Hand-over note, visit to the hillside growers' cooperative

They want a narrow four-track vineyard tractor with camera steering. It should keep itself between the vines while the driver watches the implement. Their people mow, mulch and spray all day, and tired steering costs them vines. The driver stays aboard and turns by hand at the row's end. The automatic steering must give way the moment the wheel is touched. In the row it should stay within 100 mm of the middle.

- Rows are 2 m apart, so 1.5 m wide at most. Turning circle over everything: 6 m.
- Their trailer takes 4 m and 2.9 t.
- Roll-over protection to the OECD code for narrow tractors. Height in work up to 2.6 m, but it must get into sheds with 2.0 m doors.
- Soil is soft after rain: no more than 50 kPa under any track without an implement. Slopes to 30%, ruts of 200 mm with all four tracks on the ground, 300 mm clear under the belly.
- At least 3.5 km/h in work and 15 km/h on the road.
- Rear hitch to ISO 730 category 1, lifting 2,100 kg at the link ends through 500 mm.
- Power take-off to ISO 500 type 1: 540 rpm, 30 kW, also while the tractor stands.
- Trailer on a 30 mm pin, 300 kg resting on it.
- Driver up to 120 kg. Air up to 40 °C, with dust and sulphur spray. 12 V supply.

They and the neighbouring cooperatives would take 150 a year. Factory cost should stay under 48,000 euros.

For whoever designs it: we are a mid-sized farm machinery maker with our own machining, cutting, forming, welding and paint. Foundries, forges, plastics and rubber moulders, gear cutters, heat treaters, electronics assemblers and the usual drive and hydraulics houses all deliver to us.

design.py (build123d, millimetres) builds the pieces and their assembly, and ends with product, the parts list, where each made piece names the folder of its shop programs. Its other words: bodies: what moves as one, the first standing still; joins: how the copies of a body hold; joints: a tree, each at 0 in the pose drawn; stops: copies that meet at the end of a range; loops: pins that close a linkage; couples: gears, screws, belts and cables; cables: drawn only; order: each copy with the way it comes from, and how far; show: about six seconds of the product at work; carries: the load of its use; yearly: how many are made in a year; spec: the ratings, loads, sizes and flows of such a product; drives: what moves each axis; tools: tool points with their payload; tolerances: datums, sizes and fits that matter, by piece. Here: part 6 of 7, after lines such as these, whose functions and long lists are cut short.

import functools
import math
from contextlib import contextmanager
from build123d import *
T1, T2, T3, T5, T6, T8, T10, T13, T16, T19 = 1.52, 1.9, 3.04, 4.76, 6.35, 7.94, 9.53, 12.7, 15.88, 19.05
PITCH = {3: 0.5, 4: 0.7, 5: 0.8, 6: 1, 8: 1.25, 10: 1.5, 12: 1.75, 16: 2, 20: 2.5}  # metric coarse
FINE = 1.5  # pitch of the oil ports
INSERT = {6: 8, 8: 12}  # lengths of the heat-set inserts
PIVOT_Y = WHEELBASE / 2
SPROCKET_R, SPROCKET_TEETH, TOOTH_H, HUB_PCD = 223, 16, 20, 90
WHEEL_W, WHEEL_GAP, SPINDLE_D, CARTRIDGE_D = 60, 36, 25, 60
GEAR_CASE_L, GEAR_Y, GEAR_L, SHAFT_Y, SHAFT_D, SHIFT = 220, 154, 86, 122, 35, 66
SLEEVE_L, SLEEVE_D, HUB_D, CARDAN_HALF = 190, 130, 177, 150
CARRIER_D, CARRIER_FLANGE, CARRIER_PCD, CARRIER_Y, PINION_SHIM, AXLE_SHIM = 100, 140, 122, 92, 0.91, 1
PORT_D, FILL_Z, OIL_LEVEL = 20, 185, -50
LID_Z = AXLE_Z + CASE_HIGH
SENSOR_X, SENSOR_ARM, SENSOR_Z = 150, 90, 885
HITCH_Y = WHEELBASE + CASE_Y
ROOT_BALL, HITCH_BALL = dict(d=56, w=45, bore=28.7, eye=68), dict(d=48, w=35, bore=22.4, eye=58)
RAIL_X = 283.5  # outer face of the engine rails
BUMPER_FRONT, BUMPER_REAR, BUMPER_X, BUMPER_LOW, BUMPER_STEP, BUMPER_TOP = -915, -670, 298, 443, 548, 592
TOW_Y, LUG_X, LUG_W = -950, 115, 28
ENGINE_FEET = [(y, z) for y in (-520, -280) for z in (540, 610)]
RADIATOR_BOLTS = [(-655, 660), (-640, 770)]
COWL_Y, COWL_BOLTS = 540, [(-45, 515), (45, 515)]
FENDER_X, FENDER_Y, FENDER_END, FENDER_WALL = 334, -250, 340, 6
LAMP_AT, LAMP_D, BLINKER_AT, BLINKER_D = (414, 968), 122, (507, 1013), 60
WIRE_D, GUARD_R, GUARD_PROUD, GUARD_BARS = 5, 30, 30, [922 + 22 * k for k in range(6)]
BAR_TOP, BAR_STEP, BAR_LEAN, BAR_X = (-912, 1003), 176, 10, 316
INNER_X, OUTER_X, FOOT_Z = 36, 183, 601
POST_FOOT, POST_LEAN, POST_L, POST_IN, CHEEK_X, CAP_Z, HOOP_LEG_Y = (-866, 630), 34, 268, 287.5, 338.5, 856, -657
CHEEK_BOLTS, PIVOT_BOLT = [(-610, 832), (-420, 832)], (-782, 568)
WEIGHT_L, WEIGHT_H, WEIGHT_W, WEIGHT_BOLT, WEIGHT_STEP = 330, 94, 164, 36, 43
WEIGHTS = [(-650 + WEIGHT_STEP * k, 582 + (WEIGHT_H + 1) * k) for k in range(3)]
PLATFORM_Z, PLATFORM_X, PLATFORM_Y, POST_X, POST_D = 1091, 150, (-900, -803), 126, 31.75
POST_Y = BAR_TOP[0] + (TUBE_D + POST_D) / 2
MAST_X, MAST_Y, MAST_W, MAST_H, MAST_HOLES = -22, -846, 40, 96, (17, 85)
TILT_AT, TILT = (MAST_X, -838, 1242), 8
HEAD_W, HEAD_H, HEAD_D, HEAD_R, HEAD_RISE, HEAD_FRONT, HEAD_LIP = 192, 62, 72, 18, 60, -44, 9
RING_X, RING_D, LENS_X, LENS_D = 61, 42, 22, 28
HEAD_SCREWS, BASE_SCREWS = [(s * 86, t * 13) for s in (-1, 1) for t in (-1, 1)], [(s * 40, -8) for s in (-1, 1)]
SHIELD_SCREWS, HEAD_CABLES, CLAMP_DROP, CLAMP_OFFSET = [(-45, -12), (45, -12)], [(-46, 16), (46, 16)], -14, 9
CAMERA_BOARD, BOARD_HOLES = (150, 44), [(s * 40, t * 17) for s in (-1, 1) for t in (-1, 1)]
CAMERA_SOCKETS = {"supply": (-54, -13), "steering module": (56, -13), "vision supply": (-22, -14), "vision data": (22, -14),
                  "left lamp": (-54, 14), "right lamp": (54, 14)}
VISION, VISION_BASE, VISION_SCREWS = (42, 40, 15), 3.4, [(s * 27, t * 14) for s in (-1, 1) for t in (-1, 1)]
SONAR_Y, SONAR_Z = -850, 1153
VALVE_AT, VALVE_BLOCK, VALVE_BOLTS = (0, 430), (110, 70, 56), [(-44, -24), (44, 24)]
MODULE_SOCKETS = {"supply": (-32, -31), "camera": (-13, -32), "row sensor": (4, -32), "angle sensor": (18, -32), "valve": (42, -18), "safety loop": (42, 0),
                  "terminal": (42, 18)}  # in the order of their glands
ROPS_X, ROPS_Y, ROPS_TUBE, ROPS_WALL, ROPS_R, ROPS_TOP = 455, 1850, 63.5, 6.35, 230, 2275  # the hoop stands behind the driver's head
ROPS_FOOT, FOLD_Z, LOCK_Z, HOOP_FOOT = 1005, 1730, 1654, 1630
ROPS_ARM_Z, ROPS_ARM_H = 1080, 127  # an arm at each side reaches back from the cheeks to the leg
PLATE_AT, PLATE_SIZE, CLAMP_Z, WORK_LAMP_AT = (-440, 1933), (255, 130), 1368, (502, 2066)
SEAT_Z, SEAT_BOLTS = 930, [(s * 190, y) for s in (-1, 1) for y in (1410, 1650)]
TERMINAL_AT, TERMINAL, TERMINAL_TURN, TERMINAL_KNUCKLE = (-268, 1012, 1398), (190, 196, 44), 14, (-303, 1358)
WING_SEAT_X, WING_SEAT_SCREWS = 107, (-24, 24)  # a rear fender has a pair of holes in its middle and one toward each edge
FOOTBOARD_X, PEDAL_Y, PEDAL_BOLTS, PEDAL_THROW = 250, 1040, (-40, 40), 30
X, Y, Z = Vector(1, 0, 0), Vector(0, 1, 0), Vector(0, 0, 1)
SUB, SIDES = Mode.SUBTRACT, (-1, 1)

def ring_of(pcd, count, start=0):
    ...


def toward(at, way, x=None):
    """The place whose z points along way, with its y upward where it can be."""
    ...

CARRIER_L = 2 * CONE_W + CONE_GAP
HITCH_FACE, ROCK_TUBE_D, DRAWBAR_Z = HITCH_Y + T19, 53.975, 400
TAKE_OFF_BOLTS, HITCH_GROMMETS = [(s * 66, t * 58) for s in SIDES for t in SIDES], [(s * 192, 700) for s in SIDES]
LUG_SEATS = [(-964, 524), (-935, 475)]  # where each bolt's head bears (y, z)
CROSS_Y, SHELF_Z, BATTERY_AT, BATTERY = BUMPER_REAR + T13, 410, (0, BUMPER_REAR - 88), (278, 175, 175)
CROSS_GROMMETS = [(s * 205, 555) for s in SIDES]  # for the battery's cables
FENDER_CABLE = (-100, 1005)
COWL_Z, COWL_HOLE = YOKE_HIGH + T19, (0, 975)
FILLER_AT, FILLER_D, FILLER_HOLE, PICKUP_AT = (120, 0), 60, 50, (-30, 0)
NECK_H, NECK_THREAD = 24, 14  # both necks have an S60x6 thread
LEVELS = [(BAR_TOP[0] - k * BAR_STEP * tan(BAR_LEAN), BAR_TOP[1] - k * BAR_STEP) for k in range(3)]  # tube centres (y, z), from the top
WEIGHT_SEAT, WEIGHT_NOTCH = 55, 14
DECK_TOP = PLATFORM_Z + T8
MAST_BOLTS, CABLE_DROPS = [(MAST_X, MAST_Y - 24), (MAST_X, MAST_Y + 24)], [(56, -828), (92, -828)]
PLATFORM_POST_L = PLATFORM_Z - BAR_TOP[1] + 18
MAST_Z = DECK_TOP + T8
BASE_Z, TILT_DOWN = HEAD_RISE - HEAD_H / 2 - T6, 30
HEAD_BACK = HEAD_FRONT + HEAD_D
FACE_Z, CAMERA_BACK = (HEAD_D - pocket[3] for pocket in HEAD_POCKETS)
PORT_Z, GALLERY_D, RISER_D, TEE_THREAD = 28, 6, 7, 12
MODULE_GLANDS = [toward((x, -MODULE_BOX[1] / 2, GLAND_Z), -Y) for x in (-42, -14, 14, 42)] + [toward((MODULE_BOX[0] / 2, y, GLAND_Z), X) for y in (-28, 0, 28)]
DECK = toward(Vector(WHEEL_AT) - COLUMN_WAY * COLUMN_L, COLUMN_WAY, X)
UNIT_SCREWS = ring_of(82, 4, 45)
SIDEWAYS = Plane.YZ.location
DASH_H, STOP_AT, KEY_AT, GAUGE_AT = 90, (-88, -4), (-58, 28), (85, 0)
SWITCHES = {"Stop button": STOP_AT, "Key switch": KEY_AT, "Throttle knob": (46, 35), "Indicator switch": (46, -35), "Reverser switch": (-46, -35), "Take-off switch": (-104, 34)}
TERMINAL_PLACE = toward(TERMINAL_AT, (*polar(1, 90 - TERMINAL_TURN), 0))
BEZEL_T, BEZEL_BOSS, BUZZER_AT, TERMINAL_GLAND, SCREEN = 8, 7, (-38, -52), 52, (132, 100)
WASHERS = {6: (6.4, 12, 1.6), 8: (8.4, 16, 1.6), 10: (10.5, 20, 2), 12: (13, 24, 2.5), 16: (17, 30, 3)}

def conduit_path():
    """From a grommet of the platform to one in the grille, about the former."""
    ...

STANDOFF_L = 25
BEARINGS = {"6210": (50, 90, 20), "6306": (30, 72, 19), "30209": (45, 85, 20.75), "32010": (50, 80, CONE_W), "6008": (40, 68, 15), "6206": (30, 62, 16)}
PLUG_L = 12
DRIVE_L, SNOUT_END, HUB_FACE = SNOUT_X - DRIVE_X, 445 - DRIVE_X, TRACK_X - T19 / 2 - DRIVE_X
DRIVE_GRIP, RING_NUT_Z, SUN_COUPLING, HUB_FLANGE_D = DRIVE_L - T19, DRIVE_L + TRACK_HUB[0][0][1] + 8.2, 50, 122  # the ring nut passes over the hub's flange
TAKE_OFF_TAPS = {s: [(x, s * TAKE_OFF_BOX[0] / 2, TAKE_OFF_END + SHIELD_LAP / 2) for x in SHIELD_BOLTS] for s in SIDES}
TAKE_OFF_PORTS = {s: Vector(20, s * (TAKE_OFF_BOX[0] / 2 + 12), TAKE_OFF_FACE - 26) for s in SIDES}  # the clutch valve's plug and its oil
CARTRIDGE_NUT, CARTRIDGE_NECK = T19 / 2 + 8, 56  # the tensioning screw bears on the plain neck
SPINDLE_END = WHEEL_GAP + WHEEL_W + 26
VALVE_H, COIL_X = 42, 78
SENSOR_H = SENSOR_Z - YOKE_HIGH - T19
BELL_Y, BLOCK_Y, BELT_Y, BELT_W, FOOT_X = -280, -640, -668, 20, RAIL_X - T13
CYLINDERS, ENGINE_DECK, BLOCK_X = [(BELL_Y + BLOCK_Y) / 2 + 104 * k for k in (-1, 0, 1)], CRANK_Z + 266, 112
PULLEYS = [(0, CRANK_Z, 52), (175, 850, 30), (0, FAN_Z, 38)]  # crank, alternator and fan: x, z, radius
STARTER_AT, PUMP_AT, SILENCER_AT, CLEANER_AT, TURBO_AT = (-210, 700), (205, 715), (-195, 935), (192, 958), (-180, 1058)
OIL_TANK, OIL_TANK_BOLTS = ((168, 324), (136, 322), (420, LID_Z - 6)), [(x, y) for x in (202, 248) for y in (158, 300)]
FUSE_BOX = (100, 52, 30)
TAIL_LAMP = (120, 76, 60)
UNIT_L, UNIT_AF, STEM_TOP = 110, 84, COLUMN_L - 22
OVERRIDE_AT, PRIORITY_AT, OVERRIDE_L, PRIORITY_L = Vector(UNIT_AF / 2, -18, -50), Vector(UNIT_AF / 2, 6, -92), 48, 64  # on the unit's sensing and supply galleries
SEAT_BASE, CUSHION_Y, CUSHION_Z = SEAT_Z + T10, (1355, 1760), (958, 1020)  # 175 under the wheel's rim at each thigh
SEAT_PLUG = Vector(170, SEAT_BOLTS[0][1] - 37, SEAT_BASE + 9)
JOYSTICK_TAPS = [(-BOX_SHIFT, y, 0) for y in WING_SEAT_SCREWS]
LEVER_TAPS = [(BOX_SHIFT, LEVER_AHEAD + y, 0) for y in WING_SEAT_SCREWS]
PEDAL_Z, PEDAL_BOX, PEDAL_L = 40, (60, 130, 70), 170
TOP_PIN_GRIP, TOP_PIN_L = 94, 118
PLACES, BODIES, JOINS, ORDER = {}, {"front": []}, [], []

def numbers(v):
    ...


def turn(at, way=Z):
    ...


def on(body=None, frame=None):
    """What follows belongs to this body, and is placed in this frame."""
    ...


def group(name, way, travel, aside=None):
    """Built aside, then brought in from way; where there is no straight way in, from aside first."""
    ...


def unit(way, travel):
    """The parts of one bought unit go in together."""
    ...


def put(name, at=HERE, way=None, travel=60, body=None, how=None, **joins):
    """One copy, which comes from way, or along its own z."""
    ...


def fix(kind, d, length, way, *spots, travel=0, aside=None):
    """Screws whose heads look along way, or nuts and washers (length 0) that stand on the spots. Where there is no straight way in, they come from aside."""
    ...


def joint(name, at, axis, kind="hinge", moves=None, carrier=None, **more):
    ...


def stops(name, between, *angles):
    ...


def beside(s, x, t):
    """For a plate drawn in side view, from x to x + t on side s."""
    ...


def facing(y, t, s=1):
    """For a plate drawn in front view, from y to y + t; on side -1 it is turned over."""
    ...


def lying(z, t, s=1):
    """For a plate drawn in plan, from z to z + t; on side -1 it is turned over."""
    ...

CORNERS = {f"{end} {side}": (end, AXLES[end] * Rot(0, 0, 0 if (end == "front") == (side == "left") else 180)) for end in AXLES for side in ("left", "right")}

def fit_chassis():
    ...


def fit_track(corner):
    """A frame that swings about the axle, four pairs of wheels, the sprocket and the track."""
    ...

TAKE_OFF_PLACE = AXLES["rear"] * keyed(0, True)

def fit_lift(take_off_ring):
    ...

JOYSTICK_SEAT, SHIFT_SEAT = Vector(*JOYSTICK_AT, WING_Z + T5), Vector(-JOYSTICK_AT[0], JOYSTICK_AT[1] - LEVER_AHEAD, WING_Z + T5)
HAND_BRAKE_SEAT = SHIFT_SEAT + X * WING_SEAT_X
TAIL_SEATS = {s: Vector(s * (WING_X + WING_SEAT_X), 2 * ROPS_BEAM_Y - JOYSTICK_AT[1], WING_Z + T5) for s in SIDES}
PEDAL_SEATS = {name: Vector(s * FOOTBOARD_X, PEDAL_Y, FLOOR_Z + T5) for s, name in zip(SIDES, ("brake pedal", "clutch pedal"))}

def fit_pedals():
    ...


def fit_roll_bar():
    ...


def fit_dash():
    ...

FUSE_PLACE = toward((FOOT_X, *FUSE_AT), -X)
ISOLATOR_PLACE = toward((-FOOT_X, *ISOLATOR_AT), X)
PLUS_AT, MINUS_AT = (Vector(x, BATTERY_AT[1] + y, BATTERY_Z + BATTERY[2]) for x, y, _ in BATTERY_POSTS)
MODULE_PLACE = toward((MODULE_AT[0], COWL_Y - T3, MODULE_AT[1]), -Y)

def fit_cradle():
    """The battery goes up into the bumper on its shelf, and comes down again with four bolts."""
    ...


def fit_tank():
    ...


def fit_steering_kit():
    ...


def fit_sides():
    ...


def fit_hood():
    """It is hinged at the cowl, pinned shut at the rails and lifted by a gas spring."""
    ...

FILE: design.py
def weld_bull_bar():
    lean, carriers = math.radians(POST_LEAN), []
    uprights = [put("Inner upright", beside(s, INNER_X, T8), X * s) for s in SIDES[:1]]
    webs = [put("Guard web", toward((0, y + 6, z), -Y) * Rot(-BAR_LEAN, 0, 0), X, weld=uprights) for y, z in LEVELS[1:]]
    uprights.append(put("Inner upright", beside(1, INNER_X, T8), X, weld=webs))
    for s, upright in zip(SIDES, uprights):
        outer = beside(s, OUTER_X - T5 / 2, T5)
        with group(f"bull bar side {s}", X * s, 40):
            face = put("Post face", Plane((s * BAR_X, *POST_FOOT), X, (0, -math.cos(lean), math.sin(lean))).location)
            bars = [put(name, Pos(0, y, z) * Rot(0, 90 - 90 * s, 0), -Y, weld=[face, upright]) for name, (y, z) in zip(("Middle bar", "Low bar"), LEVELS[1:])]
            put("Outer upright", Pos(0, *LEVELS[2]) * outer, X * -s, 170, weld=bars)
            cheeks = [put("Post side", beside(s, POST_IN, T5), X * -s, weld=face), put("Weight plate", beside(s, CHEEK_X, T13), X * s, weld=face)]
            carriers.append(put("Post cap", lying(CAP_Z, T6, s), Z, weld=cheeks))
        carriers.append(put("Outer upright", Pos(0, *LEVELS[1]) * outer, Z, weld=bars[0]))
        web = put("Foot web", Pos(0, *LEVELS[2]) * outer, -Z, weld=bars[1])
        foot = put("Guard foot", lying(FOOT_Z, T10, s), -Z, weld=[web, upright])
        for x in (LUG_X - LUG_W / 2 - 0.5 - T8, LUG_X + LUG_W / 2 + 0.5):
            put("Lug cheek", beside(s, x, T8), -Z, weld=foot)
    hoop = put("Guard hoop", weld=carriers + uprights)
    for s in SIDES:
        put("Platform post", Pos(s * POST_X, POST_Y, PLATFORM_Z - PLATFORM_POST_L), Y, weld=hoop)


def fit_bull_bar():
    for s in SIDES:
        put("Bumper lug", beside(s, LUG_X - LUG_W / 2, LUG_W), -Y)
        for y, z in LUG_SEATS:
            fix("Bolt", 12, 5 * int((BUMPER_FRONT - y + 19) / 5), -Y, (s * LUG_X, y, z))
    with group("bull bar", -Y, 620):
        weld_bull_bar()
    for s in SIDES:
        for y, z in (*CHEEK_BOLTS, PIVOT_BOLT):
            put("Guard spacer", toward((s * RAIL_X, y, z), X * s), -Y if (y, z) == PIVOT_BOLT else -Z, 300)
        fix("Bolt", 12, 80, X * s, *[(s * (CHEEK_X + T13), y, z) for y, z in (*CHEEK_BOLTS, PIVOT_BOLT)])
        for y, z in WEIGHTS[::-1]:
            with group(f"weight {s} {z}", X * s, 180):
                put("Left weight" if s > 0 else "Right weight", Plane((s * (CHEEK_X + T13), y, z), Y, X * s).location)
                if (y, z) == WEIGHTS[-1]:
                    top, seat = Vector(s * (CHEEK_X + T13 + 34), y, z), Z * (WEIGHT_H / 2 - WEIGHT_NOTCH)
                    fix("Washer", 16, 0, Z, top + seat)
                    fix("Bolt", 16, 90, Z, top + seat + Z * WASHERS[16][2])
                    fix("Nut", 16, 0, -Z, top - seat)
            fix("Cap screw", 12, 70, X * s, *[(s * (CHEEK_X + T13 + WEIGHT_SEAT), y + t * WEIGHT_BOLT, z) for t in SIDES], travel=180)


HEAD = Pos(TILT_AT) * Rot(TILT, 0, 0)
HOUSING = HEAD * toward((0, HEAD_BACK, HEAD_RISE), -Y)
SONAR = toward((POST_X, SONAR_Y, SONAR_Z), -Y)


def fit_camera_head():
    with on(frame=HOUSING):
        put("Camera housing")
        put("Vision module", Pos(0, 0, CAMERA_BACK), travel=80)
        fix("Button screw", 3, 8, Z, *[(x, y, CAMERA_BACK + VISION_BASE) for x, y in VISION_SCREWS], travel=80)
        with group("camera face", Z, 60):
            face = put("Camera face", Pos(0, 0, FACE_Z))
            for s in SIDES:
                for rim, inset, x in (("Lamp ring", "Camera lamp", RING_X), ("Lens hood", "Camera module", LENS_X)):
                    at = Pos(s * x, 0, FACE_Z + T3 - 8)
                    put(inset, at, -Z, 20, glue=put(rim, at, glue=face))
            with unit(-Z, 10):
                for x, y in BOARD_HOLES:
                    put("Standoff", Pos(x, y, FACE_Z - STANDOFF_L))
            fix("Button screw", 3, 8, Z, *[(x, y, FACE_Z + T3) for x, y in BOARD_HOLES])
            put("Camera board", Pos(0, 0, FACE_Z - STANDOFF_L - 1.6), -Z)
            fix("Button screw", 3, 8, -Z, *[(x, y, FACE_Z - STANDOFF_L - 1.6) for x, y in BOARD_HOLES])
        fix("Button screw", 3, 8, Z, *[(x, y, FACE_Z + T3) for x, y in HEAD_SCREWS])
    with on(frame=HEAD):
        with group("tilt fork", -Z, 30):
            base = put("Camera base", Pos(0, 0, BASE_Z))
            for s in SIDES:
                put("Tilt cheek", beside(s, T19 / 2, T8), -Z, weld=base)
        fix("Button screw", 5, 12, -Z, *[(x, y, BASE_Z) for x, y in BASE_SCREWS])
        for at in HEAD_CABLES:
            put("Cable bush 9", toward((*at, BASE_Z), -Z), press=base)
        put("Cable shield", facing(HEAD_BACK, T5), Y)
        fix("Button screw", 4, 10, Y, *[(x, HEAD_BACK + T5, HEAD_RISE + z) for x, z in SHIELD_SCREWS])
        for s, (x, _) in zip(SIDES, HEAD_CABLES):
            put("Cable clamp", Plane((x + s * CLAMP_OFFSET, HEAD_BACK, CLAMP_DROP + s * 12), X * s, Z * -s).location, -Y)
            fix("Button screw", 4, 22, -Y, (x + s * CLAMP_OFFSET, HEAD_BACK - 18, CLAMP_DROP))


def fit_camera():
    deck = put("Platform", Pos(0, 0, PLATFORM_Z))
    for at in CABLE_DROPS:
        bush = put("Cable bush 18", Pos(*at, DECK_TOP), press=deck)
        put("Conduit", Pos(*at, DECK_TOP), how={"in_place": "threaded"}, press=bush)
    put("Sensor bracket", Pos(POST_X, 0, 0) * SIDEWAYS, Z)
    for s, z in zip(SIDES, (DECK_TOP, DECK_TOP + T3)):
        fix("Washer", 10, 0, Z, (s * POST_X, POST_Y, z))
        fix("Bolt", 10, 25, Z, (s * POST_X, POST_Y, z + WASHERS[10][2]))
    with unit(-Y, 20):
        put("Row sensor", SONAR)
        put("Row sensor cap", SONAR)
    put("Row sensor nut", SONAR * Pos(0, 0, -T3) * Rot(180, 0, 0), travel=12)
    with group("mast", Z, 30), on(frame=Pos(MAST_X, MAST_Y, MAST_Z)):
        foot = put("Mast foot", Pos(0, 0, -T8))
        web = put("Mast", facing(0, T10), Z, weld=foot)
        for s in SIDES:
            put("Mast gusset", beside(s, MAST_W / 2, T3), X * s, weld=[web, foot])
    fix("Bolt", 8, 16, Z, *[(x, y, MAST_Z) for x, y in MAST_BOLTS])
    with group("tilt bracket", Z, 80):
        bracket = put("Tilt bracket", Pos(MAST_X, 0, 0) * facing(MAST_Y - T6, T6))
        tongue = put("Tilt tongue", Pos(TILT_AT) * beside(1, -T19 / 2, T19), Z, weld=bracket)
    fix("Button screw", 6, 16, -Y, (MAST_X, MAST_Y - T6, MAST_Z + MAST_HOLES[1]))
    tilt = joint("camera tilt", TILT_AT, X, range=[-TILT, TILT_DOWN - TILT], holds_by=["Tilt cheek-1", tongue])
    stops(tilt, ["Camera base-1", tongue], -TILT, TILT_DOWN - TILT)
    with on(tilt):
        with group("camera head", Z, 120):
            fit_camera_head()
        fix("Bolt", 10, 50, X, Vector(TILT_AT) + X * (T19 / 2 + T8))
        fix("Lock nut", 10, 0, -X, Vector(TILT_AT) - X * (T19 / 2 + T8), travel=18)


def put_together():
    take_off_ring = fit_chassis()
    fit_cradle()
    fit_tank()
    fit_steering_kit()
    with on("rear"):
        fit_lift(take_off_ring)
        fit_roll_bar()
        fit_pedals()
        fit_dash()
    for corner, (end, frame) in CORNERS.items():
        with on(end, frame):
            fit_track(corner)
    fit_sides()
    fit_hood()
    fit_bull_bar()
    fit_camera()


put_together()


# ---------------------------------------------------------------- pieces

CHASSIS, GUARD, BODYWORK, ZINC = "#3a3d40 paint", "#6b6f74 paint", "#10151f paint", "zinc steel"
MILD, PLATE, GEAR_STEEL, SHAFT_STEEL, ALUMINIUM, SHEET_ALUMINIUM = ("mild steel S235", "structural steel S355", "case-hardening steel 16MnCr5", "alloy steel 42CrMo4",
                                                                    "aluminium 6061-T6", "aluminium 5052-H32")
MADE = [  # material, finish, pieces
    ("cast iron", CHASSIS, "Axle case, Gear case, Idler wheel"),
    ("ductile iron", CHASSIS, "Axle tube, Bumper"),
    ("cast iron", "#5d6266 paint", "Left weight, Right weight"),
    (GEAR_STEEL, "steel", "Gear 18, Gear 38, Sliding gear"),
    (SHAFT_STEEL, "steel", "Half shaft, Input shaft, Live shaft, Main shaft, King pin"),
    ("steel C45", "steel", "Pinion carrier, Pinion spacer, Shift rail, Pivot sleeve, Rock bar, Lower bar"),
    ("steel C45", CHASSIS, "Track roller"),
    ("phosphor bronze", "bronze", "Pivot bush, Thrust washer"),
    ("wear steel 450 HB", CHASSIS, "Sprocket"),
    (PLATE, "steel", "Shift fork"),
    (MILD, "steel", "Pinion shim"),
    (PLATE, CHASSIS, "Front lid, Rear lid, Track beam, Tension block, Track upright, Track rib, Track arm, Track hub, Front bulkhead, Lower yoke plate, Upper yoke plate, "
                     "Yoke gusset, Yoke rib, Lower ram lug, Upper ram lug, Lower link plate, Upper link plate, Ram bridge, Link web, Link barrel, King boss, Stop pin, "
                     "Rear bulkhead, Hitch plate, Hitch cheek, Hitch lug, Drawbar, Top link cheek, Rock tube, Lift arm, Ram crank, Lower link, "
                     "Thrust ring, Steering stop, Cable anchor, Ram block, Link gusset, Roll bar beam, Roll bar rear cheek, Roll bar arm, Swing plate, Swing pin, Top link stop, Toe board, "
                     "Cross plate, Battery shelf, Battery rim, Side rail, Roll bar cheek, Seat rail, Footboard, Dash plate, Terminal post, Stay lug, Fender stay"),
    (PLATE, "#7b8188 paint", "Roll bar leg, Roll bar hinge, Hinge pad, Roll bar"),
    (MILD, CHASSIS, "Left yoke guard, Right yoke guard, Left link guard, Right link guard"),
    (MILD, CHASSIS, "Take-off shield, Heat shield, Cowl, Cowl foot, Hood frame, Hood tab, Strut lug, Hinge bracket, Hinge leaf, Lamp tab, Platform, Mast foot, Mast, Mast gusset"),
    (MILD, "#7b8188 paint", "Leg clamp"),
    (MILD, BODYWORK, "Side panel, Leg guard"),
    (PLATE, BODYWORK, "Rear fender"),
    (PLATE, ZINC, "Tilt bracket, Tilt tongue"),
    (MILD, "#2a2928 paint", "Grille"),
    (MILD, GUARD, "Guard hoop, Middle bar, Low bar, Inner upright, Outer upright, Foot web, Guard foot, Lug cheek, Guard web, Post face, Post side, Post cap, "
                  "Weight plate, Platform post"),
    (MILD, ZINC, "Bar cap, Link spacer, Battery clamp, Tank strap, Bumper lug, Guard spacer, Fender spacer, Sensor post, Sensor bracket, Tilt cheek, "
                 "Camera base, Hood washer, Guard loop, Guard rim, Guard tab, " + ", ".join(f"Guard bar {k + 1}" for k in range(len(GUARD_BARS)))),
    (ALUMINIUM, "aluminium", "Camera housing, Lamp ring, Cable clamp, Valve block"),
    (ALUMINIUM, "#141414 paint", "Lens hood"),
    (SHEET_ALUMINIUM, "#1b1b1d paint", "Camera face"),
    (SHEET_ALUMINIUM, "#4a4d52 paint", "Cable shield"),
    (SHEET_ALUMINIUM, "aluminium", "Module lid"),
    (SHEET_ALUMINIUM, "white paint", "Number plate"),
    ("ABS", BODYWORK, "Hood, Hood flange"),
    ("HDPE", "#10151f plastic", "Left fender, Right fender"),
    ("PA12", BODYWORK, "Hood badge"),
    ("PA12", "#222326 plastic", "Module box, Dash cover"),
    ("PA12", "#625d55 paint", "Terminal case, Terminal bezel"),
    ("HDPE", "#1c1c1c plastic", "Fuel tank"),
    ("rubber", "black rubber", "Mud flap"),
    ("FR4", "#1f6b3a plastic", "Camera board, Steering board")]

# Screws of M8 and more are class 10.9. Those that have no locking nut go in with threadlocker; the oil cases' faces and the lids of camera, module and
# terminal close metal to metal, metal to plastic, or plastic to plastic, on liquid gasket. Neither is drawn
STANDARDS = {"Bolt": "ISO4017", "Cap screw": "ISO4762", "Button screw": "ISO7380", "Dowel": "ISO2338", "Tapping screw": "TAPPING", "Stud": "ROD",
             "Nut": "ISO4032", "Thin nut": "ISO4035", "Lock nut": "ISO7040", "Washer": "ISO7089"}


def thread(d, start, end, male=False, pitch=None):
    return {"male": male, "d": d, "pitch": pitch or PITCH[d], "from": numbers(start), "to": numbers(end)}


def tapped(d, depth, way, spots):
    return [thread(d, Vector(at), Vector(at) - way * depth) for at in spots]


def along_z(d, z0, z1, male=False, pitch=None):
    return [thread(d, Z * z0, Z * z1, male, pitch)]


# The engine's governor and reverser are worked electrically, its silencer shielded, and its oil pump pressure-compensated: 16 cm3 a turn, 180 bar
DIESEL = ("turbo diesel motor, three cylinders, 2.2 l, 64 kW at 2300 rpm, 300 Nm, with planetary power shuttle gearbox and live take-off stub, 12 V starter and "
          "alternator, fan, silencer, insulating jacket on turbine and manifold, air cleaner and oil pump")
BEVEL = "spiral bevel reducer 41/13 with limited-slip differential"
FINAL = "planetary final drive reducer 6:1, 4 kNm, 256 across, with wet brake (oil piston and cam lever), hub bearings and cassette seal"
CARDAN = "cardan shaft with two universal joints, a sliding spline and snap rings in its yokes' sockets, 1200 Nm"
UPPER_CARDAN = CARDAN.replace("1200", "450")
TAKE_OFF = ("power take-off planetary reducer 3.8:1 with fixed carrier, output reversed, 1200 Nm; wet multi-plate clutch with 20 bar reducing valve, 12 V 1.2 A valve "
            "and drain port; brake and freewheel; ISO 500 type 1 stub")
BALL_END, ROOT_END = (f"weld-in ball joint for lower links, ISO 730 category {k}, bore {ball['bore']}, {ball['w']} wide" for k, ball in ((1, HITCH_BALL), (2, ROOT_BALL)))
HAND_BRAKE, TAIL = "hand brake lever with ratchet, balance bar for two cables and switch, 12 V 5 A", "tail, stop and direction lamp with reflector, 12 V 5 + 21 + 21 W"
CARTRIDGE = "sealed axle cartridge with two taper roller bearings, M60x2 housing"
ORBITAL = "orbital steering unit 100 cm3 a turn, closed centre, with relief and shock valves, sensing port and column"
PEDAL, STRUT = "floor pedal with two-circuit master cylinder, return spring and switch", "gas strut 8/18 with two 8.1 mm eyes, 485 long, 200 stroke, 700 N"
SENSOR = "contactless angle sensor 5 V, 120 degrees, with lever"
SHIFTER = "gear lever for a push-pull cable, with detents for low, neutral and high, a switch at low and a two-pole switch at neutral, 12 V 5 A"
SONAR_NAME = "ultrasonic distance sensor M18, 12 V, 0.3 to 3 m"
STEERING_RAM, LIFTING_RAM = "double-acting hydraulic cylinder 50/30 x 162, 180 bar", "single-acting hydraulic cylinder 63/30 x 185, 180 bar, with a breather on the rod side"
PORT_THREAD = along_z(PORT_D, 0, -PLUG_L, True, FINE)
ENGINE_GREY, BLACK, BRIGHT = "#4a4f55 paint", "#18181a plastic", "ground steel"
BOUGHT = {  # sold as, material, finish, grams, threads
    "Engine": (DIESEL, "cast iron", ENGINE_GREY, 235000, [t for s in SIDES for t in tapped(16, 30, X * s, [(s * FOOT_X, *at) for at in ENGINE_FEET])]),
    "Crankshaft": (DIESEL, "steel", "steel", 34000), "Shuttle shaft": (DIESEL, "steel", "steel", 14000),
    "Fan": (DIESEL, "PA6", BLACK, 1800), "Fan belt": (DIESEL, "rubber", "black rubber", 150),
    "Alternator": (DIESEL, "aluminium", "aluminium", 5000), "Alternator pulley": (DIESEL, "steel", ZINC, 500), "Starter": (DIESEL, "steel", BLACK, 6500),
    "Silencer": (DIESEL, "steel", "stainless steel", 9000), "Air cleaner": (DIESEL, "PP", BLACK, 2200), "Oil pump": (DIESEL, "aluminium", "aluminium", 3800),
    "Turbo jacket": (DIESEL, "stainless steel", "stainless steel", 450),
    "Radiator": ("cross-flow coolant radiator, core 444 x 388 x 55, 55 kW, with box fan shroud and 5 kW oil cooler", "aluminium", "#8a7f70 paint", 17000,
                 [t for s in SIDES for t in tapped(8, 13, X * s, [(s * FOOT_X, *at) for at in RADIATOR_BOLTS])]),
    "Oil tank": ("hydraulic oil tank 12 l with suction strainer, return filter, breather and dipstick", "steel", BLACK, 7000, tapped(8, 16, Z, [(*at, LID_Z) for at in OIL_TANK_BOLTS])),
    "Battery": ("starter battery 12 V 74 Ah, 278 x 175 x 175", "PP", BLACK, 17500),
    "Plus clamp": ("battery post clamp with an 80 A fuse and cover", "PA6", "#b3261e plastic", 120), "Minus clamp": ("battery post clamp", "brass", "brass", 70),
    "Fuse box": ("sealed fuse and relay box, 12 V: five 15 A fuses, four 30 A relays", "PA6", BLACK, 260),
    "Tank pad": ("self-adhesive EPDM foam strip 40 x 20, 340 long", "foam", "black rubber", 40),
    "Oil plug": ("taper plug M20x1.5, DIN 906", "steel", ZINC, 24, PORT_THREAD), "Breather plug": ("oil filler plug with breather, M20x1.5 taper", "steel", ZINC, 70, PORT_THREAD),
    "Battery switch": ("battery master switch 12 V 250 A, with two M10 studs", "PA6", "#b3261e plastic", 280),
    "Axle shim": ("shim ring 77 x 84.8 x 1, chosen from 0.6 to 1.4", "steel", "steel", 8),
    "Pinion nut": ("slotted nut KM10, M50x1.5, with locking insert", "steel", "steel", 140, along_z(50, 0, 11, pitch=FINE)),
    "Input seal": ("rotary shaft seal 30 x 72 x 5, nbr", "rubber NBR", "black rubber", 25),
    "Cable ferrule": ("cable adjuster M10 with locking insert, for an 8 mm sheath", "steel", ZINC, 15, along_z(10, 16, -12, True)),
    "Flange nut": ("flanged locking nut DIN 6926 M20", "steel", ZINC, 85, along_z(20, 0, 20)),
    "Wheel washer": ("large washer ISO 7093, 13 x 37 x 3", "steel", ZINC, 22),
    "Grease nipple": ("straight cone-head grease fitting, M6 taper", "steel", ZINC, 3, along_z(6, 0, -5.5, True)),
    "Core plug": ("cup core plug DIN 443, 24 mm", "steel", ZINC, 7), "Distance ring": ("ground distance ring 30 x 40 x 2", "steel", "steel", 8),
    "Rail seal": ("rod seal 16 x 24 x 5, polyurethane u-cup", "rubber", "black rubber", 2),
    "Take-off cap": ("push-on take-off cap for a 64 mm collar", "rubber NBR", BLACK, 90),
    "Hood strut": (STRUT, "steel", BLACK, 158), "Hood strut rod": (STRUT, "steel", "chrome", 115),
    "Pedal box": (PEDAL, "aluminium", BLACK, 1100, tapped(8, 16, -Z, [(0, y, 0) for y in PEDAL_BOLTS])), "Pedal": (PEDAL, "steel", BLACK, 600),
    "Tank neck": ("spin-weld tank neck S60x6", "HDPE", "#1c1c1c plastic", 45, along_z(FILLER_D, 0, -NECK_THREAD, True, 6)),
    "Fuel pickup": ("screw-on fuel pick-up S60x6 with gasket, strainer and return", "PA6", BLACK, 120, along_z(FILLER_D, 0, -NECK_THREAD, pitch=6)),
    "Fuel cap": ("screw fuel cap S60x6 with gasket and roll-over vent valve", "PA6", "#b3261e plastic", 70, along_z(FILLER_D, 0, -NECK_THREAD, pitch=6)),
    "Differential": (BEVEL, "steel", "steel", 14000), "Bevel pinion": (BEVEL, "steel", "steel", 1100, along_z(50, CARRIER_Y + CARRIER_L, GEAR_Y, True, FINE)),
    "Final drive": (FINAL, "ductile iron", CHASSIS, 31000, along_z(SLEEVE_D, RING_NUT_Z, SNOUT_END, True, 2)),
    "Final drive hub": (FINAL, "steel", CHASSIS, 7000, tapped(16, 24, Z, [(*at, HUB_FACE) for at in ring_of(HUB_PCD, 6)])),
    "Final drive sun": (FINAL, "steel", "steel", 2000), "Brake bracket": (FINAL, "steel", CHASSIS, 700), "Brake arm": (FINAL, "steel", ZINC, 110),
    "Ring nut": ("slotted nut KM26, M130x2, with locking insert", "steel", "steel", 1250, along_z(SLEEVE_D, 0, 21, pitch=2)),
    "Cardan yoke": (CARDAN, "steel", BLACK, 4000), "Cardan cross": (CARDAN, "steel", "steel", 600), "Cardan tube": (CARDAN, "steel", BLACK, 2500),
    "Cardan bar": (CARDAN, "steel", BLACK, 2500),
    "Upper cardan yoke": (UPPER_CARDAN, "steel", BLACK, 2200), "Upper cardan cross": (UPPER_CARDAN, "steel", "steel", 200),

    "Upper cardan tube": (UPPER_CARDAN, "steel", BLACK, 800), "Upper cardan bar": (UPPER_CARDAN, "steel", BLACK, 900),
    "Take-off case": (TAKE_OFF, "cast iron", CHASSIS, 15000, [t for s, taps in TAKE_OFF_TAPS.items() for t in tapped(8, 16, Y * s, taps)]),
    "Take-off input": (TAKE_OFF, "steel", "steel", 8000), "Take-off shaft": (TAKE_OFF, "steel", "steel", 4800),
    "Link eye": (BALL_END, "steel S355", CHASSIS, 170), "Hitch ball": (BALL_END, "steel", ZINC, 300),
    "Root eye": (ROOT_END, "steel S355", CHASSIS, 220), "Root ball": (ROOT_END, "steel", ZINC, 450),
    "Lift rod": ("levelling lift rod, M24 turnbuckle with a ball end of 25.2 bore and a 20 mm fork for a 22 pin, 420 to 520 long", "steel", ZINC, 2800),
    "Clevis pin": ("headed clevis pin 22 x 43.5 with a circlip groove", "steel C45", ZINC, 160),
    "Circlip": ("shaft circlip DIN 471 22 x 1.2, groove 21 x 1.3", "spring steel", "blackened spring steel", 2),
    "Stabiliser": ("lower link stabiliser, M24 turnbuckle with ball ends of 28.7 and 20.1 bore, 600 to 690 long", "steel", ZINC, 3200),
    "Key": ("parallel key DIN6885 A 10 x 8 x 140", "steel C45", "steel", 88),
    "Shaft seal": ("rotary shaft seal 50 x 72 x 8, type A, nbr", "rubber NBR", "black rubber", 30),
    "King bush": ("wrapped composite bush 45 x 50 x 40", "mild steel strip with sintered bronze and PTFE lining", "bronze", 112),
    **{f"Bearing {number} {ring}": (f"{'taper roller bearing' if len(number) > 4 else 'sealed ball bearing ' + number + ' C3'} {' x '.join(map(str, size))}", "bearing steel 100Cr6", BRIGHT, grams)
       for (number, size), grams in zip(BEARINGS.items(), (230, 175, 240, 185, 95, 100)) for ring in ("inner", "outer")},
    "Rubber track": ("steel-corded rubber track 320 x 87.5 x 30", "rubber", "#262626 rubber", 44000),
    "Axle cartridge": (CARTRIDGE, "steel", "steel", 1100, along_z(CARTRIDGE_D, T19 / 2, CARTRIDGE_NUT, True, 2)),
    "Axle spindle": (CARTRIDGE, "steel", "steel", 1300, [t for s in SIDES for t in along_z(20, s * (WHEEL_GAP + WHEEL_W - 4), s * SPINDLE_END, True)]),
    "Cartridge nut": ("thin slotted nut M60x2, with locking insert", "steel", "steel", 90, along_z(CARTRIDGE_D, 0, 7.5, pitch=2)),
    "Steering ram": (STEERING_RAM, "steel", BLACK, 3200), "Steering ram rod": (STEERING_RAM, "steel", "chrome", 2100),
    "Lift ram": (LIFTING_RAM, "steel", BLACK, 4600), "Lift ram rod": (LIFTING_RAM, "steel", "chrome", 3100),
    "Top link": ("top link, ISO 730 category 1, M24, 520 to 750 long, with two ball ends of 19.3 bore", "steel", ZINC, 4200),
    "Top link pin": ("top link pin 19 x 94, ISO 730 category 1, with hexagon head and M16 end", "steel", ZINC, 320, along_z(16, -TOP_PIN_GRIP, -TOP_PIN_L, True)),
    **{f"Shoulder screw {d}x{length}": (f"fitted pivot bolt {d} x {length}, M{size}, 12.9", "steel", "blackened steel", grams, along_z(size, -length, -length - long, True))
       for d, length, size, long, grams in ((8, 10, 6, 11, 11), (8, 12, 6, 11, 12), (25, 18, 20, 27, 240), (25, 45, 20, 27, 345), (25, 52, 20, 27, 370))},
    "Steering valve": ("proportional valve ISO 4401-03, closed centre, two 12 V 1.8 A coils, with load-holding checks", "steel", "#23406e paint", 2100),
    "Tee fitting": ("adjustable tee fitting M16x1.5, 315 bar", "steel", ZINC, 110, along_z(16, 0, -TEE_THREAD, True, FINE)),
    "Angle sensor": (SENSOR, "PA6", BLACK, 70), "Sensor lever": (SENSOR, "steel", ZINC, 90, tapped(6, 8, Z, [(0, SENSOR_ARM, SENSOR_H)])),
    "Sensor link": ("link for angle sensors, 150 between its eyes", "acetal (POM)", BLACK, 40),
    "Steering unit": (ORBITAL, "cast iron", BLACK, 6500, tapped(8, 16, Z, [(*at, -T6) for at in UNIT_SCREWS])
                      + [thread(10, OVERRIDE_AT, OVERRIDE_AT - X * 12, pitch=1), thread(16, PRIORITY_AT, PRIORITY_AT - X * 14, pitch=FINE)]),
    "Override switch": ("pressure switch M10x1, opens at 10 bar, bears 300 bar, 12 V 5 A", "steel", ZINC, 90, along_z(10, 0, -9, True, 1)),
    "Priority valve": ("in-line sequence valve M16x1.5, opens above 170 bar, 40 l/min", "steel", ZINC, 300, along_z(16, 0, -12, True, FINE)),
    "Steering shaft": (ORBITAL, "steel", "steel", 1000, along_z(12, STEM_TOP - 3, STEM_TOP + 21, True)),
    "Steering wheel": ("steering wheel 380 mm, three spokes, with a steel hub", "PP", "#2b2c2e plastic", 1500), "Wheel cap": ("steering wheel cap", "PP", "#35b37a plastic", 30),
    "Stop button": ("emergency stop button 22 mm, 40 mm head, twist release, 2 NC, 6 A", "PA6", "#c0281e plastic", 60, along_z(22.4, -2, -14, True, 1.5)),
    "Key switch": ("tractor ignition and light switch 22 mm, with key: off, run, lights, start; 12 V 30 A", "PA6", BLACK, 70, along_z(22.4, -2, -14, True, 1.5)),
    "Throttle knob": ("hand throttle potentiometer 22 mm, 5 kOhm, with friction", "PA6", "#e8781c plastic", 50, along_z(22.4, -2, -14, True, 1.5)),
    "Indicator switch": ("selector switch 22 mm: left, off, right; with flasher, 12 V 6 A", "PA6", BLACK, 60, along_z(22.4, -2, -14, True, 1.5)),
    "Reverser switch": ("selector switch 22 mm: forward, neutral, reverse; 12 V 6 A", "PA6", "#e8781c plastic", 50, along_z(22.4, -2, -14, True, 1.5)),
    "Take-off switch": ("selector switch 22 mm: off, on; 12 V 6 A", "PA6", "#e6c21a plastic", 50, along_z(22.4, -2, -14, True, 1.5)),
    "Switch nut": ("ring nut for a 22 mm panel button", "PA6", BLACK, 4, along_z(22.4, 0, 6, pitch=1.5)),
    "Engine gauge": ("engine speed, hour and coolant temperature gauge 52 mm, with warning lamp, 12 V", "ABS", "#d8d8d2 plastic", 110, along_z(52.4, -2, -20, True, 1.5)),
    "Gauge nut": ("ring nut for a 52 mm gauge", "ABS", BLACK, 10, along_z(52.4, 0, 6, pitch=1.5)),
    "Buzzer": ("panel buzzer 12 V 20 mA", "ABS", BLACK, 15, along_z(24, -2, -14, True, 1.5)),
    "Buzzer nut": ("ring nut for a 24 mm buzzer", "ABS", BLACK, 4, along_z(24, 0, 6, pitch=1.5)),
    "Display": ("touch display 5.7 inch with CAN port, 12 V 0.4 A", "glass", "#101418 plastic", 260),
    "Seat": ("low suspension seat with belt and two-pole presence switch, 12 V 5 A", "foam", "#77797f plastic", 24000, tapped(8, 18, -Z, [(*at, SEAT_BASE) for at in SEAT_BOLTS])),
    "Joystick box": ("joystick with closed-centre lift valve for single-acting rams, 40 l/min: raise, hold on a check, lower through a throttle, and a detented float", "aluminium", "#3c3d40 plastic", 6000, tapped(6, 14, -Z, JOYSTICK_TAPS)),
    "Shift box": (SHIFTER, "aluminium", "#3c3d40 plastic", 1200, tapped(6, 14, -Z, LEVER_TAPS)),
    "Shift lever": (SHIFTER, "steel", BLACK, 250),
    "Hand brake box": (HAND_BRAKE, "aluminium", "#3c3d40 plastic", 1200, tapped(6, 14, -Z, LEVER_TAPS)), "Hand brake lever": (HAND_BRAKE, "steel", BLACK, 400),
    "Tail lamp": (TAIL, "PP", BLACK, 260, tapped(6, 14, -Z, [(0, y, 0) for y in WING_SEAT_SCREWS])), "Tail lamp lens": (TAIL, "PC", "#c0281e plastic", 50),
    "Lock pin": ("hardened detent pin 16 x 80 with ring", "stainless steel", "stainless steel", 165), "Latch pin": ("detent pin 8 x 30 with ring", "stainless steel", "stainless steel", 20),
    **{name + part: (sold, "PC", finish, grams) for name, sold, parts in (
        ("Head lamp", "head lamp 12 V 55 W, 122 mm", (("", "chrome", 380), (" lens", "clear", 170))),
        ("Indicator", "direction indicator 12 V 21 W, 60 mm", (("", "chrome", 50), (" lens", "#e8781c plastic", 15)))) for part, finish, grams in parts},
    "Work lamp": ("work lamp 12 V 55 W on an M8 stud", "PA6", BLACK, 450, along_z(8, 0, -16, True)),
    "Work lamp rim": ("work lamp 12 V 55 W on an M8 stud", "PC", "#d8442e plastic", 120),
    "Camera lamp": ("infrared lamp module 32 mm, 12 V 3 W", "aluminium", "#2a2226 plastic", 22),
    "Camera module": ("camera module 1.3 MP, global shutter, MIPI CSI-2 with frame sync, 16 mm lens barrel, 3.3 V", "glass", "#6fa8e8 plastic", 14),
    "Vision module": ("stereo vision processor module with heat spreader: two synchronised MIPI CSI-2 ports, 512 MB, 60 pairs a second, SPI, 5 V 4 W", "aluminium", "aluminium", 45),
    "Row sensor": (SONAR_NAME, "brass", "#77736a paint", 90, along_z(18, 0, -12, True, 1)), "Row sensor cap": (SONAR_NAME, "PBT", "#3aa5ee plastic", 12),
    "Row sensor nut": ("thin nut M18x1", "brass", ZINC, 8, along_z(18, 0, 4, pitch=1)),
    "Rivet nut": ("flat-head blind nut, tapped M8, 11 x 17.5", "steel", ZINC, 7, along_z(8, -4, -16)),
    **{f"Cable bush {d}": (f"push-in cable grommet for a {d} mm hole", "rubber EPDM", "black rubber", 3) for d in (9, 14, 18, 20, 24, 90)},
    "Conduit": ("corrugated conduit hose, 12.6 x 15.6, 145 long", "PA6", BLACK, 6),
    "Standoff": ("brass board pillar, tapped M3 through, 25 long", "brass", "brass", 4, along_z(3, 0, STANDOFF_L))}

PIECES = {name: {"folder": name.lower().replace(" ", "_").replace("-", "_"), "material": material, "finish": finish}
          for material, finish, names in MADE for name in names.split(", ")}
PIECES |= {name: dict(zip(("bought", "material", "finish", "grams", "threads"), sheet)) for name, sheet in BOUGHT.items()}
PIECES |= {name: {"bought": f"{STANDARDS[kind]} {size}"} for name in PLACES for kind, _, size in [name.rpartition(" ")] if kind in STANDARDS and name not in PIECES}
PIECES |= {f"Insert M{d}": {"bought": f"INSERT M{d}x{length}"} for d, length in INSERT.items()}
PIECES |= {"Cable gland": {"bought": "GLAND M12"}, "Gland nut": {"bought": "ISO4035 M12x1.5"}}
PIECES["Conduit"]["flexible"] = True

# ---------------------------------------------------------------- cables and hoses
# Rails: battery 12 V 74 Ah and alternator 14 V 65 A, minus on the frame through the master switch under the hood; the starter's cable leaves the plus clamp before
# its 80 A fuse, and the starter's stud takes a jump lead. Four relays in the fuse box, worked by the key switch through the main loom, feed the starter's solenoid,
# the engine's governor, the lamps and the steering kit, each over a 15 A fuse; the fifth fuse is the dash's. The starter's relay pulls only through the gear lever's
# neutral switch and with the take-off's switch off. The loom also carries the hand throttle, the gauge with the coolant's temperature, and the selectors.
# Tail lamps (4 A each): from the key switch, the indicator switch and the brake pedal's switch. Each lead but the battery's has its own return core.
# Take-off's clutch valve (1.2 A): from the key switch through the take-off switch and the seat's second pole. For standing work that pole is bridged by the gear
# lever's neutral switch and the hand brake's switch, in series.
# Steering board: 12 V in, 5 V 0.3 A made on it. Valve coils A and B (1.8 A each): one MOSFET each, valve lead. They are fed through the safety loop: the stop button's
# first contact, the override switch (it opens as soon as the wheel is turned), the seat's switch and the gear lever's low switch, in series. When the loop opens the
# spool centres, the engine runs on, and the board, which senses the loop, stays off until it is engaged again at the terminal.
# Angle sensor: 5 V, analogue input. Row sensor: 12 V, analogue input. Camera board (12 V 1 A; 5 V and 3.3 V made on it) and terminal (display 0.4 A, buzzer): CAN.
# Vision module (5 V 0.8 A): both imagers by flat cables, exposed together on the board's trigger, which also flashes the two lamps; it sends the row's offset by SPI.
# The stop button's second contact drops the governor's relay, and engine and oil pump stop. The fan is driven by the belt.
# Oil, 180 bar: from the oil tank's strainer to the pump, and on to the valve block and the steering unit. The lift valve and the take-off's clutch get only what the
# priority valve passes above 170 bar; the clutch's reducing valve makes 20 bar of it, and a drain hose of its own leads what it vents and leaks to the tank. All else
# returns through the radiator's oil cooler and the tank's filter. Valve block and steering unit both feed the two cross-connected rams. The front and the rear brakes
# each have a circuit of the pedal's cylinder. No hose or cable passes through the cardan shafts' drum. Where two hoses meet at one port they share a tee
CABLES = []


def lead(d, *route, finish="black rubber"):
    """Along points, or places whose z it follows; a name changes the body, which is the front at first."""
    body, stations = "front", []
    for stop in route:
        if isinstance(stop, str):
            body = stop
        else:
            stations.append([body, *([stop.position, turn(stop)] if isinstance(stop, Location) else [Vector(stop)])])
    for k, station in enumerate(stations):
        ahead = sum(((b[1] - a[1]).normalized() for a, b in zip(stations[max(k - 1, 0):], stations[max(k - 1, 0) + 1:k + 2])), Vector())
        way = station[2] * math.copysign(1, station[2].dot(ahead)) if len(station) > 2 else ahead.normalized()
        station.append(way)
    CABLES.append({"d": d, "finish": finish, "through": [[body, [round(c, 1) + 0 for c in at], numbers(ways[-1])] for body, at, *ways in stations]})


def moved(points, *by):
    return [Vector(p) + Vector(by) for p in points]


def from_box(k):
    """The k-th of the seven outlets under the fuse box."""
    return FUSE_PLACE * toward((13 * (3 - k), -FUSE_BOX[1] / 2, 16), Y)


def along_rail(k, z):
    """From the fuse box along the left rail, to the tank's corner."""
    return [from_box(k), (254, from_box(k).position.Y + 22, z + 8), toward((254, -500, z), Y), toward((254, -260, z), Y), (252, -130, z + 42)]


def under_radiator(s, shift=0):
    """From a battery post down through a grommet of the cross plate."""
    x, z = CROSS_GROMMETS[s > 0]
    return [(s * 168, -806, 590 + shift), (x, -750, z + shift), *[toward((x, y, z + shift), Y) for y in (BUMPER_REAR - 8, CROSS_Y + 6)]]


def over_pivot(x, z):
    """Through the cowl and over the king pin, with slack for steering."""
    return [toward((x, COWL_Y, COWL_HOLE[1] + z), Y), (2 * x, 660, 945 + z), "steer", (2 * x, PIVOT_Y, 950 + z), "rear", (2 * x, 900, 945 + z)]


def to_dash(at, x, z):
    return [*over_pivot(x, z), (DECK * Pos(at[0], at[1] - 45, -130)).position, DECK * Pos(*at, -T6), DECK * Pos(*at, DASH_H - 46)]


def into_module(name):
    """Through its gland to its socket on the steering board."""
    gland = MODULE_PLACE * MODULE_GLANDS[list(MODULE_SOCKETS).index(name)]
    return [gland * Pos(0, 0, 22), gland * Pos(0, 0, -9), MODULE_PLACE * Pos(*MODULE_SOCKETS[name], 19)]


def camera_socket(name):
    return HOUSING * Pos(*CAMERA_SOCKETS[name], FACE_Z - STANDOFF_L + 6)


def lay_supply():
    red, box_face = "#b3261e plastic", lambda u: FUSE_PLACE * Pos(u, 0, FUSE_BOX[2])
    lead(12, toward(PLUS_AT + (-16, 0, 10), X), *under_radiator(-1), (-190, -600, 620), (-180, -545, 700), (-200, -490, 768), toward((STARTER_AT[0], BELL_Y - 148, STARTER_AT[1] + 70), Y), finish=red)
    studs = [ISOLATOR_PLACE * toward((s * 16, -40, 24), Y) for s in SIDES]
    lead(12, toward(MINUS_AT + (16, 0, 10), X), *under_radiator(1, -4), (175, -632, 590), (110, -660, 615), (-110, -660, 615), (-200, -625, 660), (-238, -622, 760), (-244, -638, 840), studs[0])
    lead(12, studs[1], (-240, -596, 800), (-246, -560, 680), toward((-240, -520, 626), Z))
    lead(8, toward(PLUS_AT + (60, 0, 10), X), (20, -795, 609), (120, -788, 609), (165, -787, 597), *under_radiator(1, 6)[1:], (212, -625, 620), (218, -615, 720), (246, -640, 830), from_box(0), finish=red)
    lead(6, toward((225, -520, 626), Z), (232, -570, 690), (244, -605, 740), (252, -628, 820), from_box(1))
    lead(5, from_box(2), (250, -608, 760), (190, -615, 660), (110, -656, 634), (-110, -656, 634), (-150, -600, 690), (-165, -500, 770), (-185, -455, 770),
         toward((STARTER_AT[0] + 10, BELL_Y - 130, STARTER_AT[1] + 55), Y))
    lead(8, from_box(3), (252, -590, 830), (250, -490, 806), (238, -440, 822), toward((PULLEYS[1][0] + 25, -485, PULLEYS[1][1]), Y), finish=red)
    lead(6, box_face(-30), (180, -550, 945), toward((BLOCK_X, -520, 945), X))  # governor and reverser
    lead(12, *along_rail(4, 850), (250, 100, 900), (245, 330, 900), (140, 420, 1000), (30, 480, 1002), *to_dash(KEY_AT, 0, 28))
    for name, x, y in (("Stop button", -74, 14), ("Throttle knob", 0, 50), ("Indicator switch", -30, -42), ("Reverser switch", -52, -6), ("Take-off switch", -82, 34)):
        lead(4, "rear", DECK * Pos(*SWITCHES[name], DASH_H - 48), (DECK * Pos(x, y, 16)).position, DECK * Pos(KEY_AT[0] + 6, KEY_AT[1] - 4, DASH_H - 48))
    lead(4, "rear", DECK * Pos(*GAUGE_AT, DASH_H - 46), DECK * Pos(*GAUGE_AT, -T6), (DECK * Pos(60, 60, -40)).position, (DECK * Pos(-45, 62, -40)).position,
         DECK * Pos(KEY_AT[0], KEY_AT[1] + 8, -T6), DECK * Pos(KEY_AT[0], KEY_AT[1] + 8, DASH_H - 48))
    for k, (x, z), depth in ((-1, LAMP_AT, 56), (1, BLINKER_AT, 28)):
        behind_tank = [(246, 100, 935), (240, 330, 945), (150, 356, 960), (-150, 356, 960), (-238, 325, 930), (-242, 100, 915), (-242, -40, 925)]
        for s, route in zip(SIDES, (moved(behind_tank, 0, 0, 3 * k), [])):
            lead(5, *along_rail(5, 868 + 3 * k), *route, (s * 245, FENDER_CABLE[0], 970),
                 *[toward((s * u, FENDER_CABLE[0], FENDER_CABLE[1] + 3 * k), X) for u in (RAIL_X, 344)], (s * (x - 10), -130, z + 10), toward((s * x, FENDER_Y + depth, z), Y))
    back, inner = ROPS_Y + ROPS_TUBE / 2 + 4, ROPS_X - ROPS_TUBE / 2 - 4
    lead(6, "rear", DECK * Pos(KEY_AT[0] - 7, KEY_AT[1], DASH_H - 46), DECK * Pos(KEY_AT[0] - 7, KEY_AT[1], -T6), (-50, 1120, 870), (120, 1140, 852), (190, 1230, 835), (215, 1450, 815),
         (245, 1615, 840), (280, 1636, 960), toward((inner, 1710, ROPS_ARM_Z), Y), toward((inner, ROPS_Y, ROPS_ARM_Z), Y), (inner + 2, back + 10, ROPS_ARM_Z + 40), toward((ROPS_X, back + 2, 1230), Z),
         toward((ROPS_X, back, FOLD_Z - 230), Z), (ROPS_X + 50, back + 14, FOLD_Z - 140), (ROPS_X + 80, back + 25, FOLD_Z - 50), "roll bar", (ROPS_X + 58, back + 8, FOLD_Z + 95),
         toward((ROPS_X, back, FOLD_Z + 200), Z), (ROPS_X + 25, back + 25, WORK_LAMP_AT[1] - 55), toward((WORK_LAMP_AT[0], ROPS_Y - ROPS_TUBE / 2 + 70, WORK_LAMP_AT[1]), Y))
    lead(6, *along_rail(6, 880), (246, 100, 950), (240, 330, 960), (150, 358, 976), (-130, 358, 976), (-217, 400, 920), (-217, 455, 852), (-217, 495, 846), *into_module("supply"))


def from_dash(name, bush):
    """From a switch, out through a grommet and past the left of the rear gear case."""
    middle = [(a + b) / 2 for a, b in zip(SWITCHES[name], bush)]
    way = [(DECK * Pos(middle[0], 45, 14)).position] if bush == GAUGE_AT else []
    return ["rear", DECK * Pos(*SWITCHES[name], DASH_H - 48), *way, DECK * Pos(*bush, 0), DECK * Pos(*bush, -T6 - 6), (DECK * Pos(bush[0], 48, -55)).position, (135, 1140, 872), (190, 1230, 845)]


def lay_rear():
    """Interlocks, take-off and tail lamps."""
    seat, lever = toward(SEAT_PLUG, Y), lambda z: toward(SHIFT_SEAT + (-42, 20, z), X)
    override = DECK * toward(OVERRIDE_AT + X * OVERRIDE_L, X)
    lead(5, "rear", DECK * Pos(*STOP_AT, DASH_H - 46), DECK * Pos(*STOP_AT, -T6), *[(DECK * Pos(at)).position for at in ((-75, 40, -45), (0, 62, -55), (110, 40, -55), (118, -10, -52))], override)
    lead(5, "rear", override, (128, 1085, 925), (140, 1140, 878), (190, 1230, 852), (176, 1330, 925), seat)
    lead(5, "rear", seat, (200, 1345, 942), (260, 1385, 965), lever(25))
    lead(4, *from_dash("Key switch", GAUGE_AT), (245, 1340, 930), (268, 1395, 995), lever(50))
    lead(4, *from_dash("Take-off switch", GAUGE_AT), (166, 1330, 922), seat)
    parked = toward(HAND_BRAKE_SEAT + (0, -68, 30), Y)
    lead(4, "rear", seat, (205, 1340, 948), (262, 1360, 985), lever(75))
    lead(4, "rear", lever(75), (280, 1350, 1020), (310, 1290, 1000), (410, 1275, 990), parked)
    x, z = HITCH_GROMMETS[1]
    plug = next(at for at in (TAKE_OFF_PLACE * toward(port, Y) for port in TAKE_OFF_PORTS.values()) if at.position.X > 0)
    lead(5, "rear", seat, (180, 1345, 915), (205, 1400, 830), (205, 1560, 770), toward((x, HITCH_Y - 12, z), Y), toward((x, HITCH_FACE + 2, z), Y), (150, HITCH_FACE + 24, z), plug)
    trunk = [(222, 1450, 818), (240, 1615, 825)]
    for s, across in zip(SIDES, ([(215, 1655, 885), (0, 1645, 890), (-215, 1650, 890)], [])):
        lead(6, *from_dash("Indicator switch", GAUGE_AT), *trunk, *across, (s * 272, 1648, 945), (s * 330, 1655, 975), (s * 450, 1680, 975), toward(TAIL_SEATS[s] + (-s * TAIL_LAMP[0] / 2, 0, 25), X))
    lead(4, "rear", toward(PEDAL_SEATS["brake pedal"] + (PEDAL_BOX[0] / 2, 0, 62), X), (-192, 1050, 620), (-175, 1090, 760), (-125, 1100, 870), (DECK * Pos(KEY_AT[0], 48, -55)).position,
         DECK * Pos(KEY_AT[0], KEY_AT[1] - 7, -T6), DECK * Pos(KEY_AT[0], KEY_AT[1] - 7, DASH_H - 48))


def lay_kit():
    conduit = conduit_path()
    drops = [[Pos(*at, DECK_TOP) * toward(conduit @ (k / 7), conduit % (k / 7)) for k in range(8)] for at in CABLE_DROPS]
    rearward = [(104, -720, 1003), (118, -640, 1012), (120, -560, 1016), (120, -270, 1012), (122, -190, 1004), (160, -135, 995), (243, -90, 975), (250, 100, 965), (243, 330, 975), (150, 362, 995), (-100, 365, 995)]
    under = lambda way_in: [*((way_in[0].position.X, y, z) for y, z in ((400, 930), (455, 852), (495, 846))), *way_in]
    heads = []
    for s, side, name, (x, y) in zip(SIDES, ("left", "right"), ("supply", "steering module"), HEAD_CABLES):
        round_board = [(HOUSING * Pos(s * u, v, FACE_Z - STANDOFF_L + w)).position for u, v, w in ((66, -13, 9), (78.5, -10, -1), (64, -8, -17))]
        heads.append(["camera tilt", camera_socket(name), *round_board, HEAD * Pos(x, y, BASE_Z + 12), HEAD * Pos(x, y, BASE_Z - 2),
                      *[HEAD * Pos(x, HEAD_BACK - 2.8, CLAMP_DROP + z) for z in (12, -14)], "front"])
        lead(1.5, "camera tilt", camera_socket(f"{side} lamp"), HOUSING * Pos(s * RING_X, 4, FACE_Z + T3 - 16))
        to_module = lambda t: [*[(HOUSING * Pos(s * u, t * v, w)).position for u, v, w in ((LENS_X, 20, 42), (20, 24, 35), (16, 21, 26))], HOUSING * Pos(s * 12, t * 14, CAMERA_BACK + VISION[2])]
        lead(0.3, "camera tilt", HOUSING * toward((s * LENS_X, 10, FACE_Z + T3 - 14), Y), *to_module(1))
        lead(1.5, "camera tilt", camera_socket("vision supply" if s < 0 else "vision data"), *to_module(-1))
    lead(6, *heads[0], (-60, -818, 1150), (-46, -812, 1118), (0, -808, 1114), (44, -820, 1122), *drops[0], (112, -725, 1003), (160, -660, 1003), (200, -636, 955),
         FUSE_PLACE * Pos(30, 0, FUSE_BOX[2]))
    lead(6, *heads[1], (22, -826, 1168), (2, -812, 1150), (14, -808, 1126), (46, -820, 1124), *drops[0], *rearward, *under(into_module("camera")))
    lead(4, SONAR * toward((-22, 0, 10), X), (78, -856, 1144), (66, -842, 1122), (82, -832, 1116), *drops[1], *moved(rearward, 0, 0, 8), *under(into_module("row sensor")))
    out_of = lambda name: into_module(name)[::-1]
    lead(5, *out_of("angle sensor"), (-128, 490, 850), (-100, 470, 890), (-50, 490, 935), toward((14, COWL_Y, 937), Y), (100, 640, 880),
         toward((SENSOR_X, PIVOT_Y - 34, COWL_Z + 16), Y))
    for s in SIDES:
        lead(5, *out_of("valve"), (-50, 500, 935), (s * 45, 470, 1000), toward((s * COIL_X, VALVE_AT[1], COWL_Z + VALVE_BLOCK[2] + 68), Z))
    lead(5, *out_of("safety loop"), (-45, 513, 950), *to_dash(STOP_AT, -22, -26))
    gland, screen = TERMINAL_PLACE * toward((TERMINAL_GLAND, -TERMINAL[1] / 2, 21), -Y), TERMINAL[2] - BEZEL_T - 12
    lead(6, *out_of("terminal"), (-52, 513, 978), *over_pivot(-34, 12), (-200, 945, 975), (-300, 955, 1030), (gland.position.X, 1010, 1160), gland * Pos(0, 0, 22),
         gland * Pos(0, 0, -12), (TERMINAL_PLACE * Pos(45, -55, 12)).position, TERMINAL_PLACE * Pos(40, -30, screen))
    lead(2.5, "rear", TERMINAL_PLACE * Pos(-20, -25, screen), (TERMINAL_PLACE * Pos(-28, -38, 20)).position, TERMINAL_PLACE * Pos(*BUZZER_AT, 14))
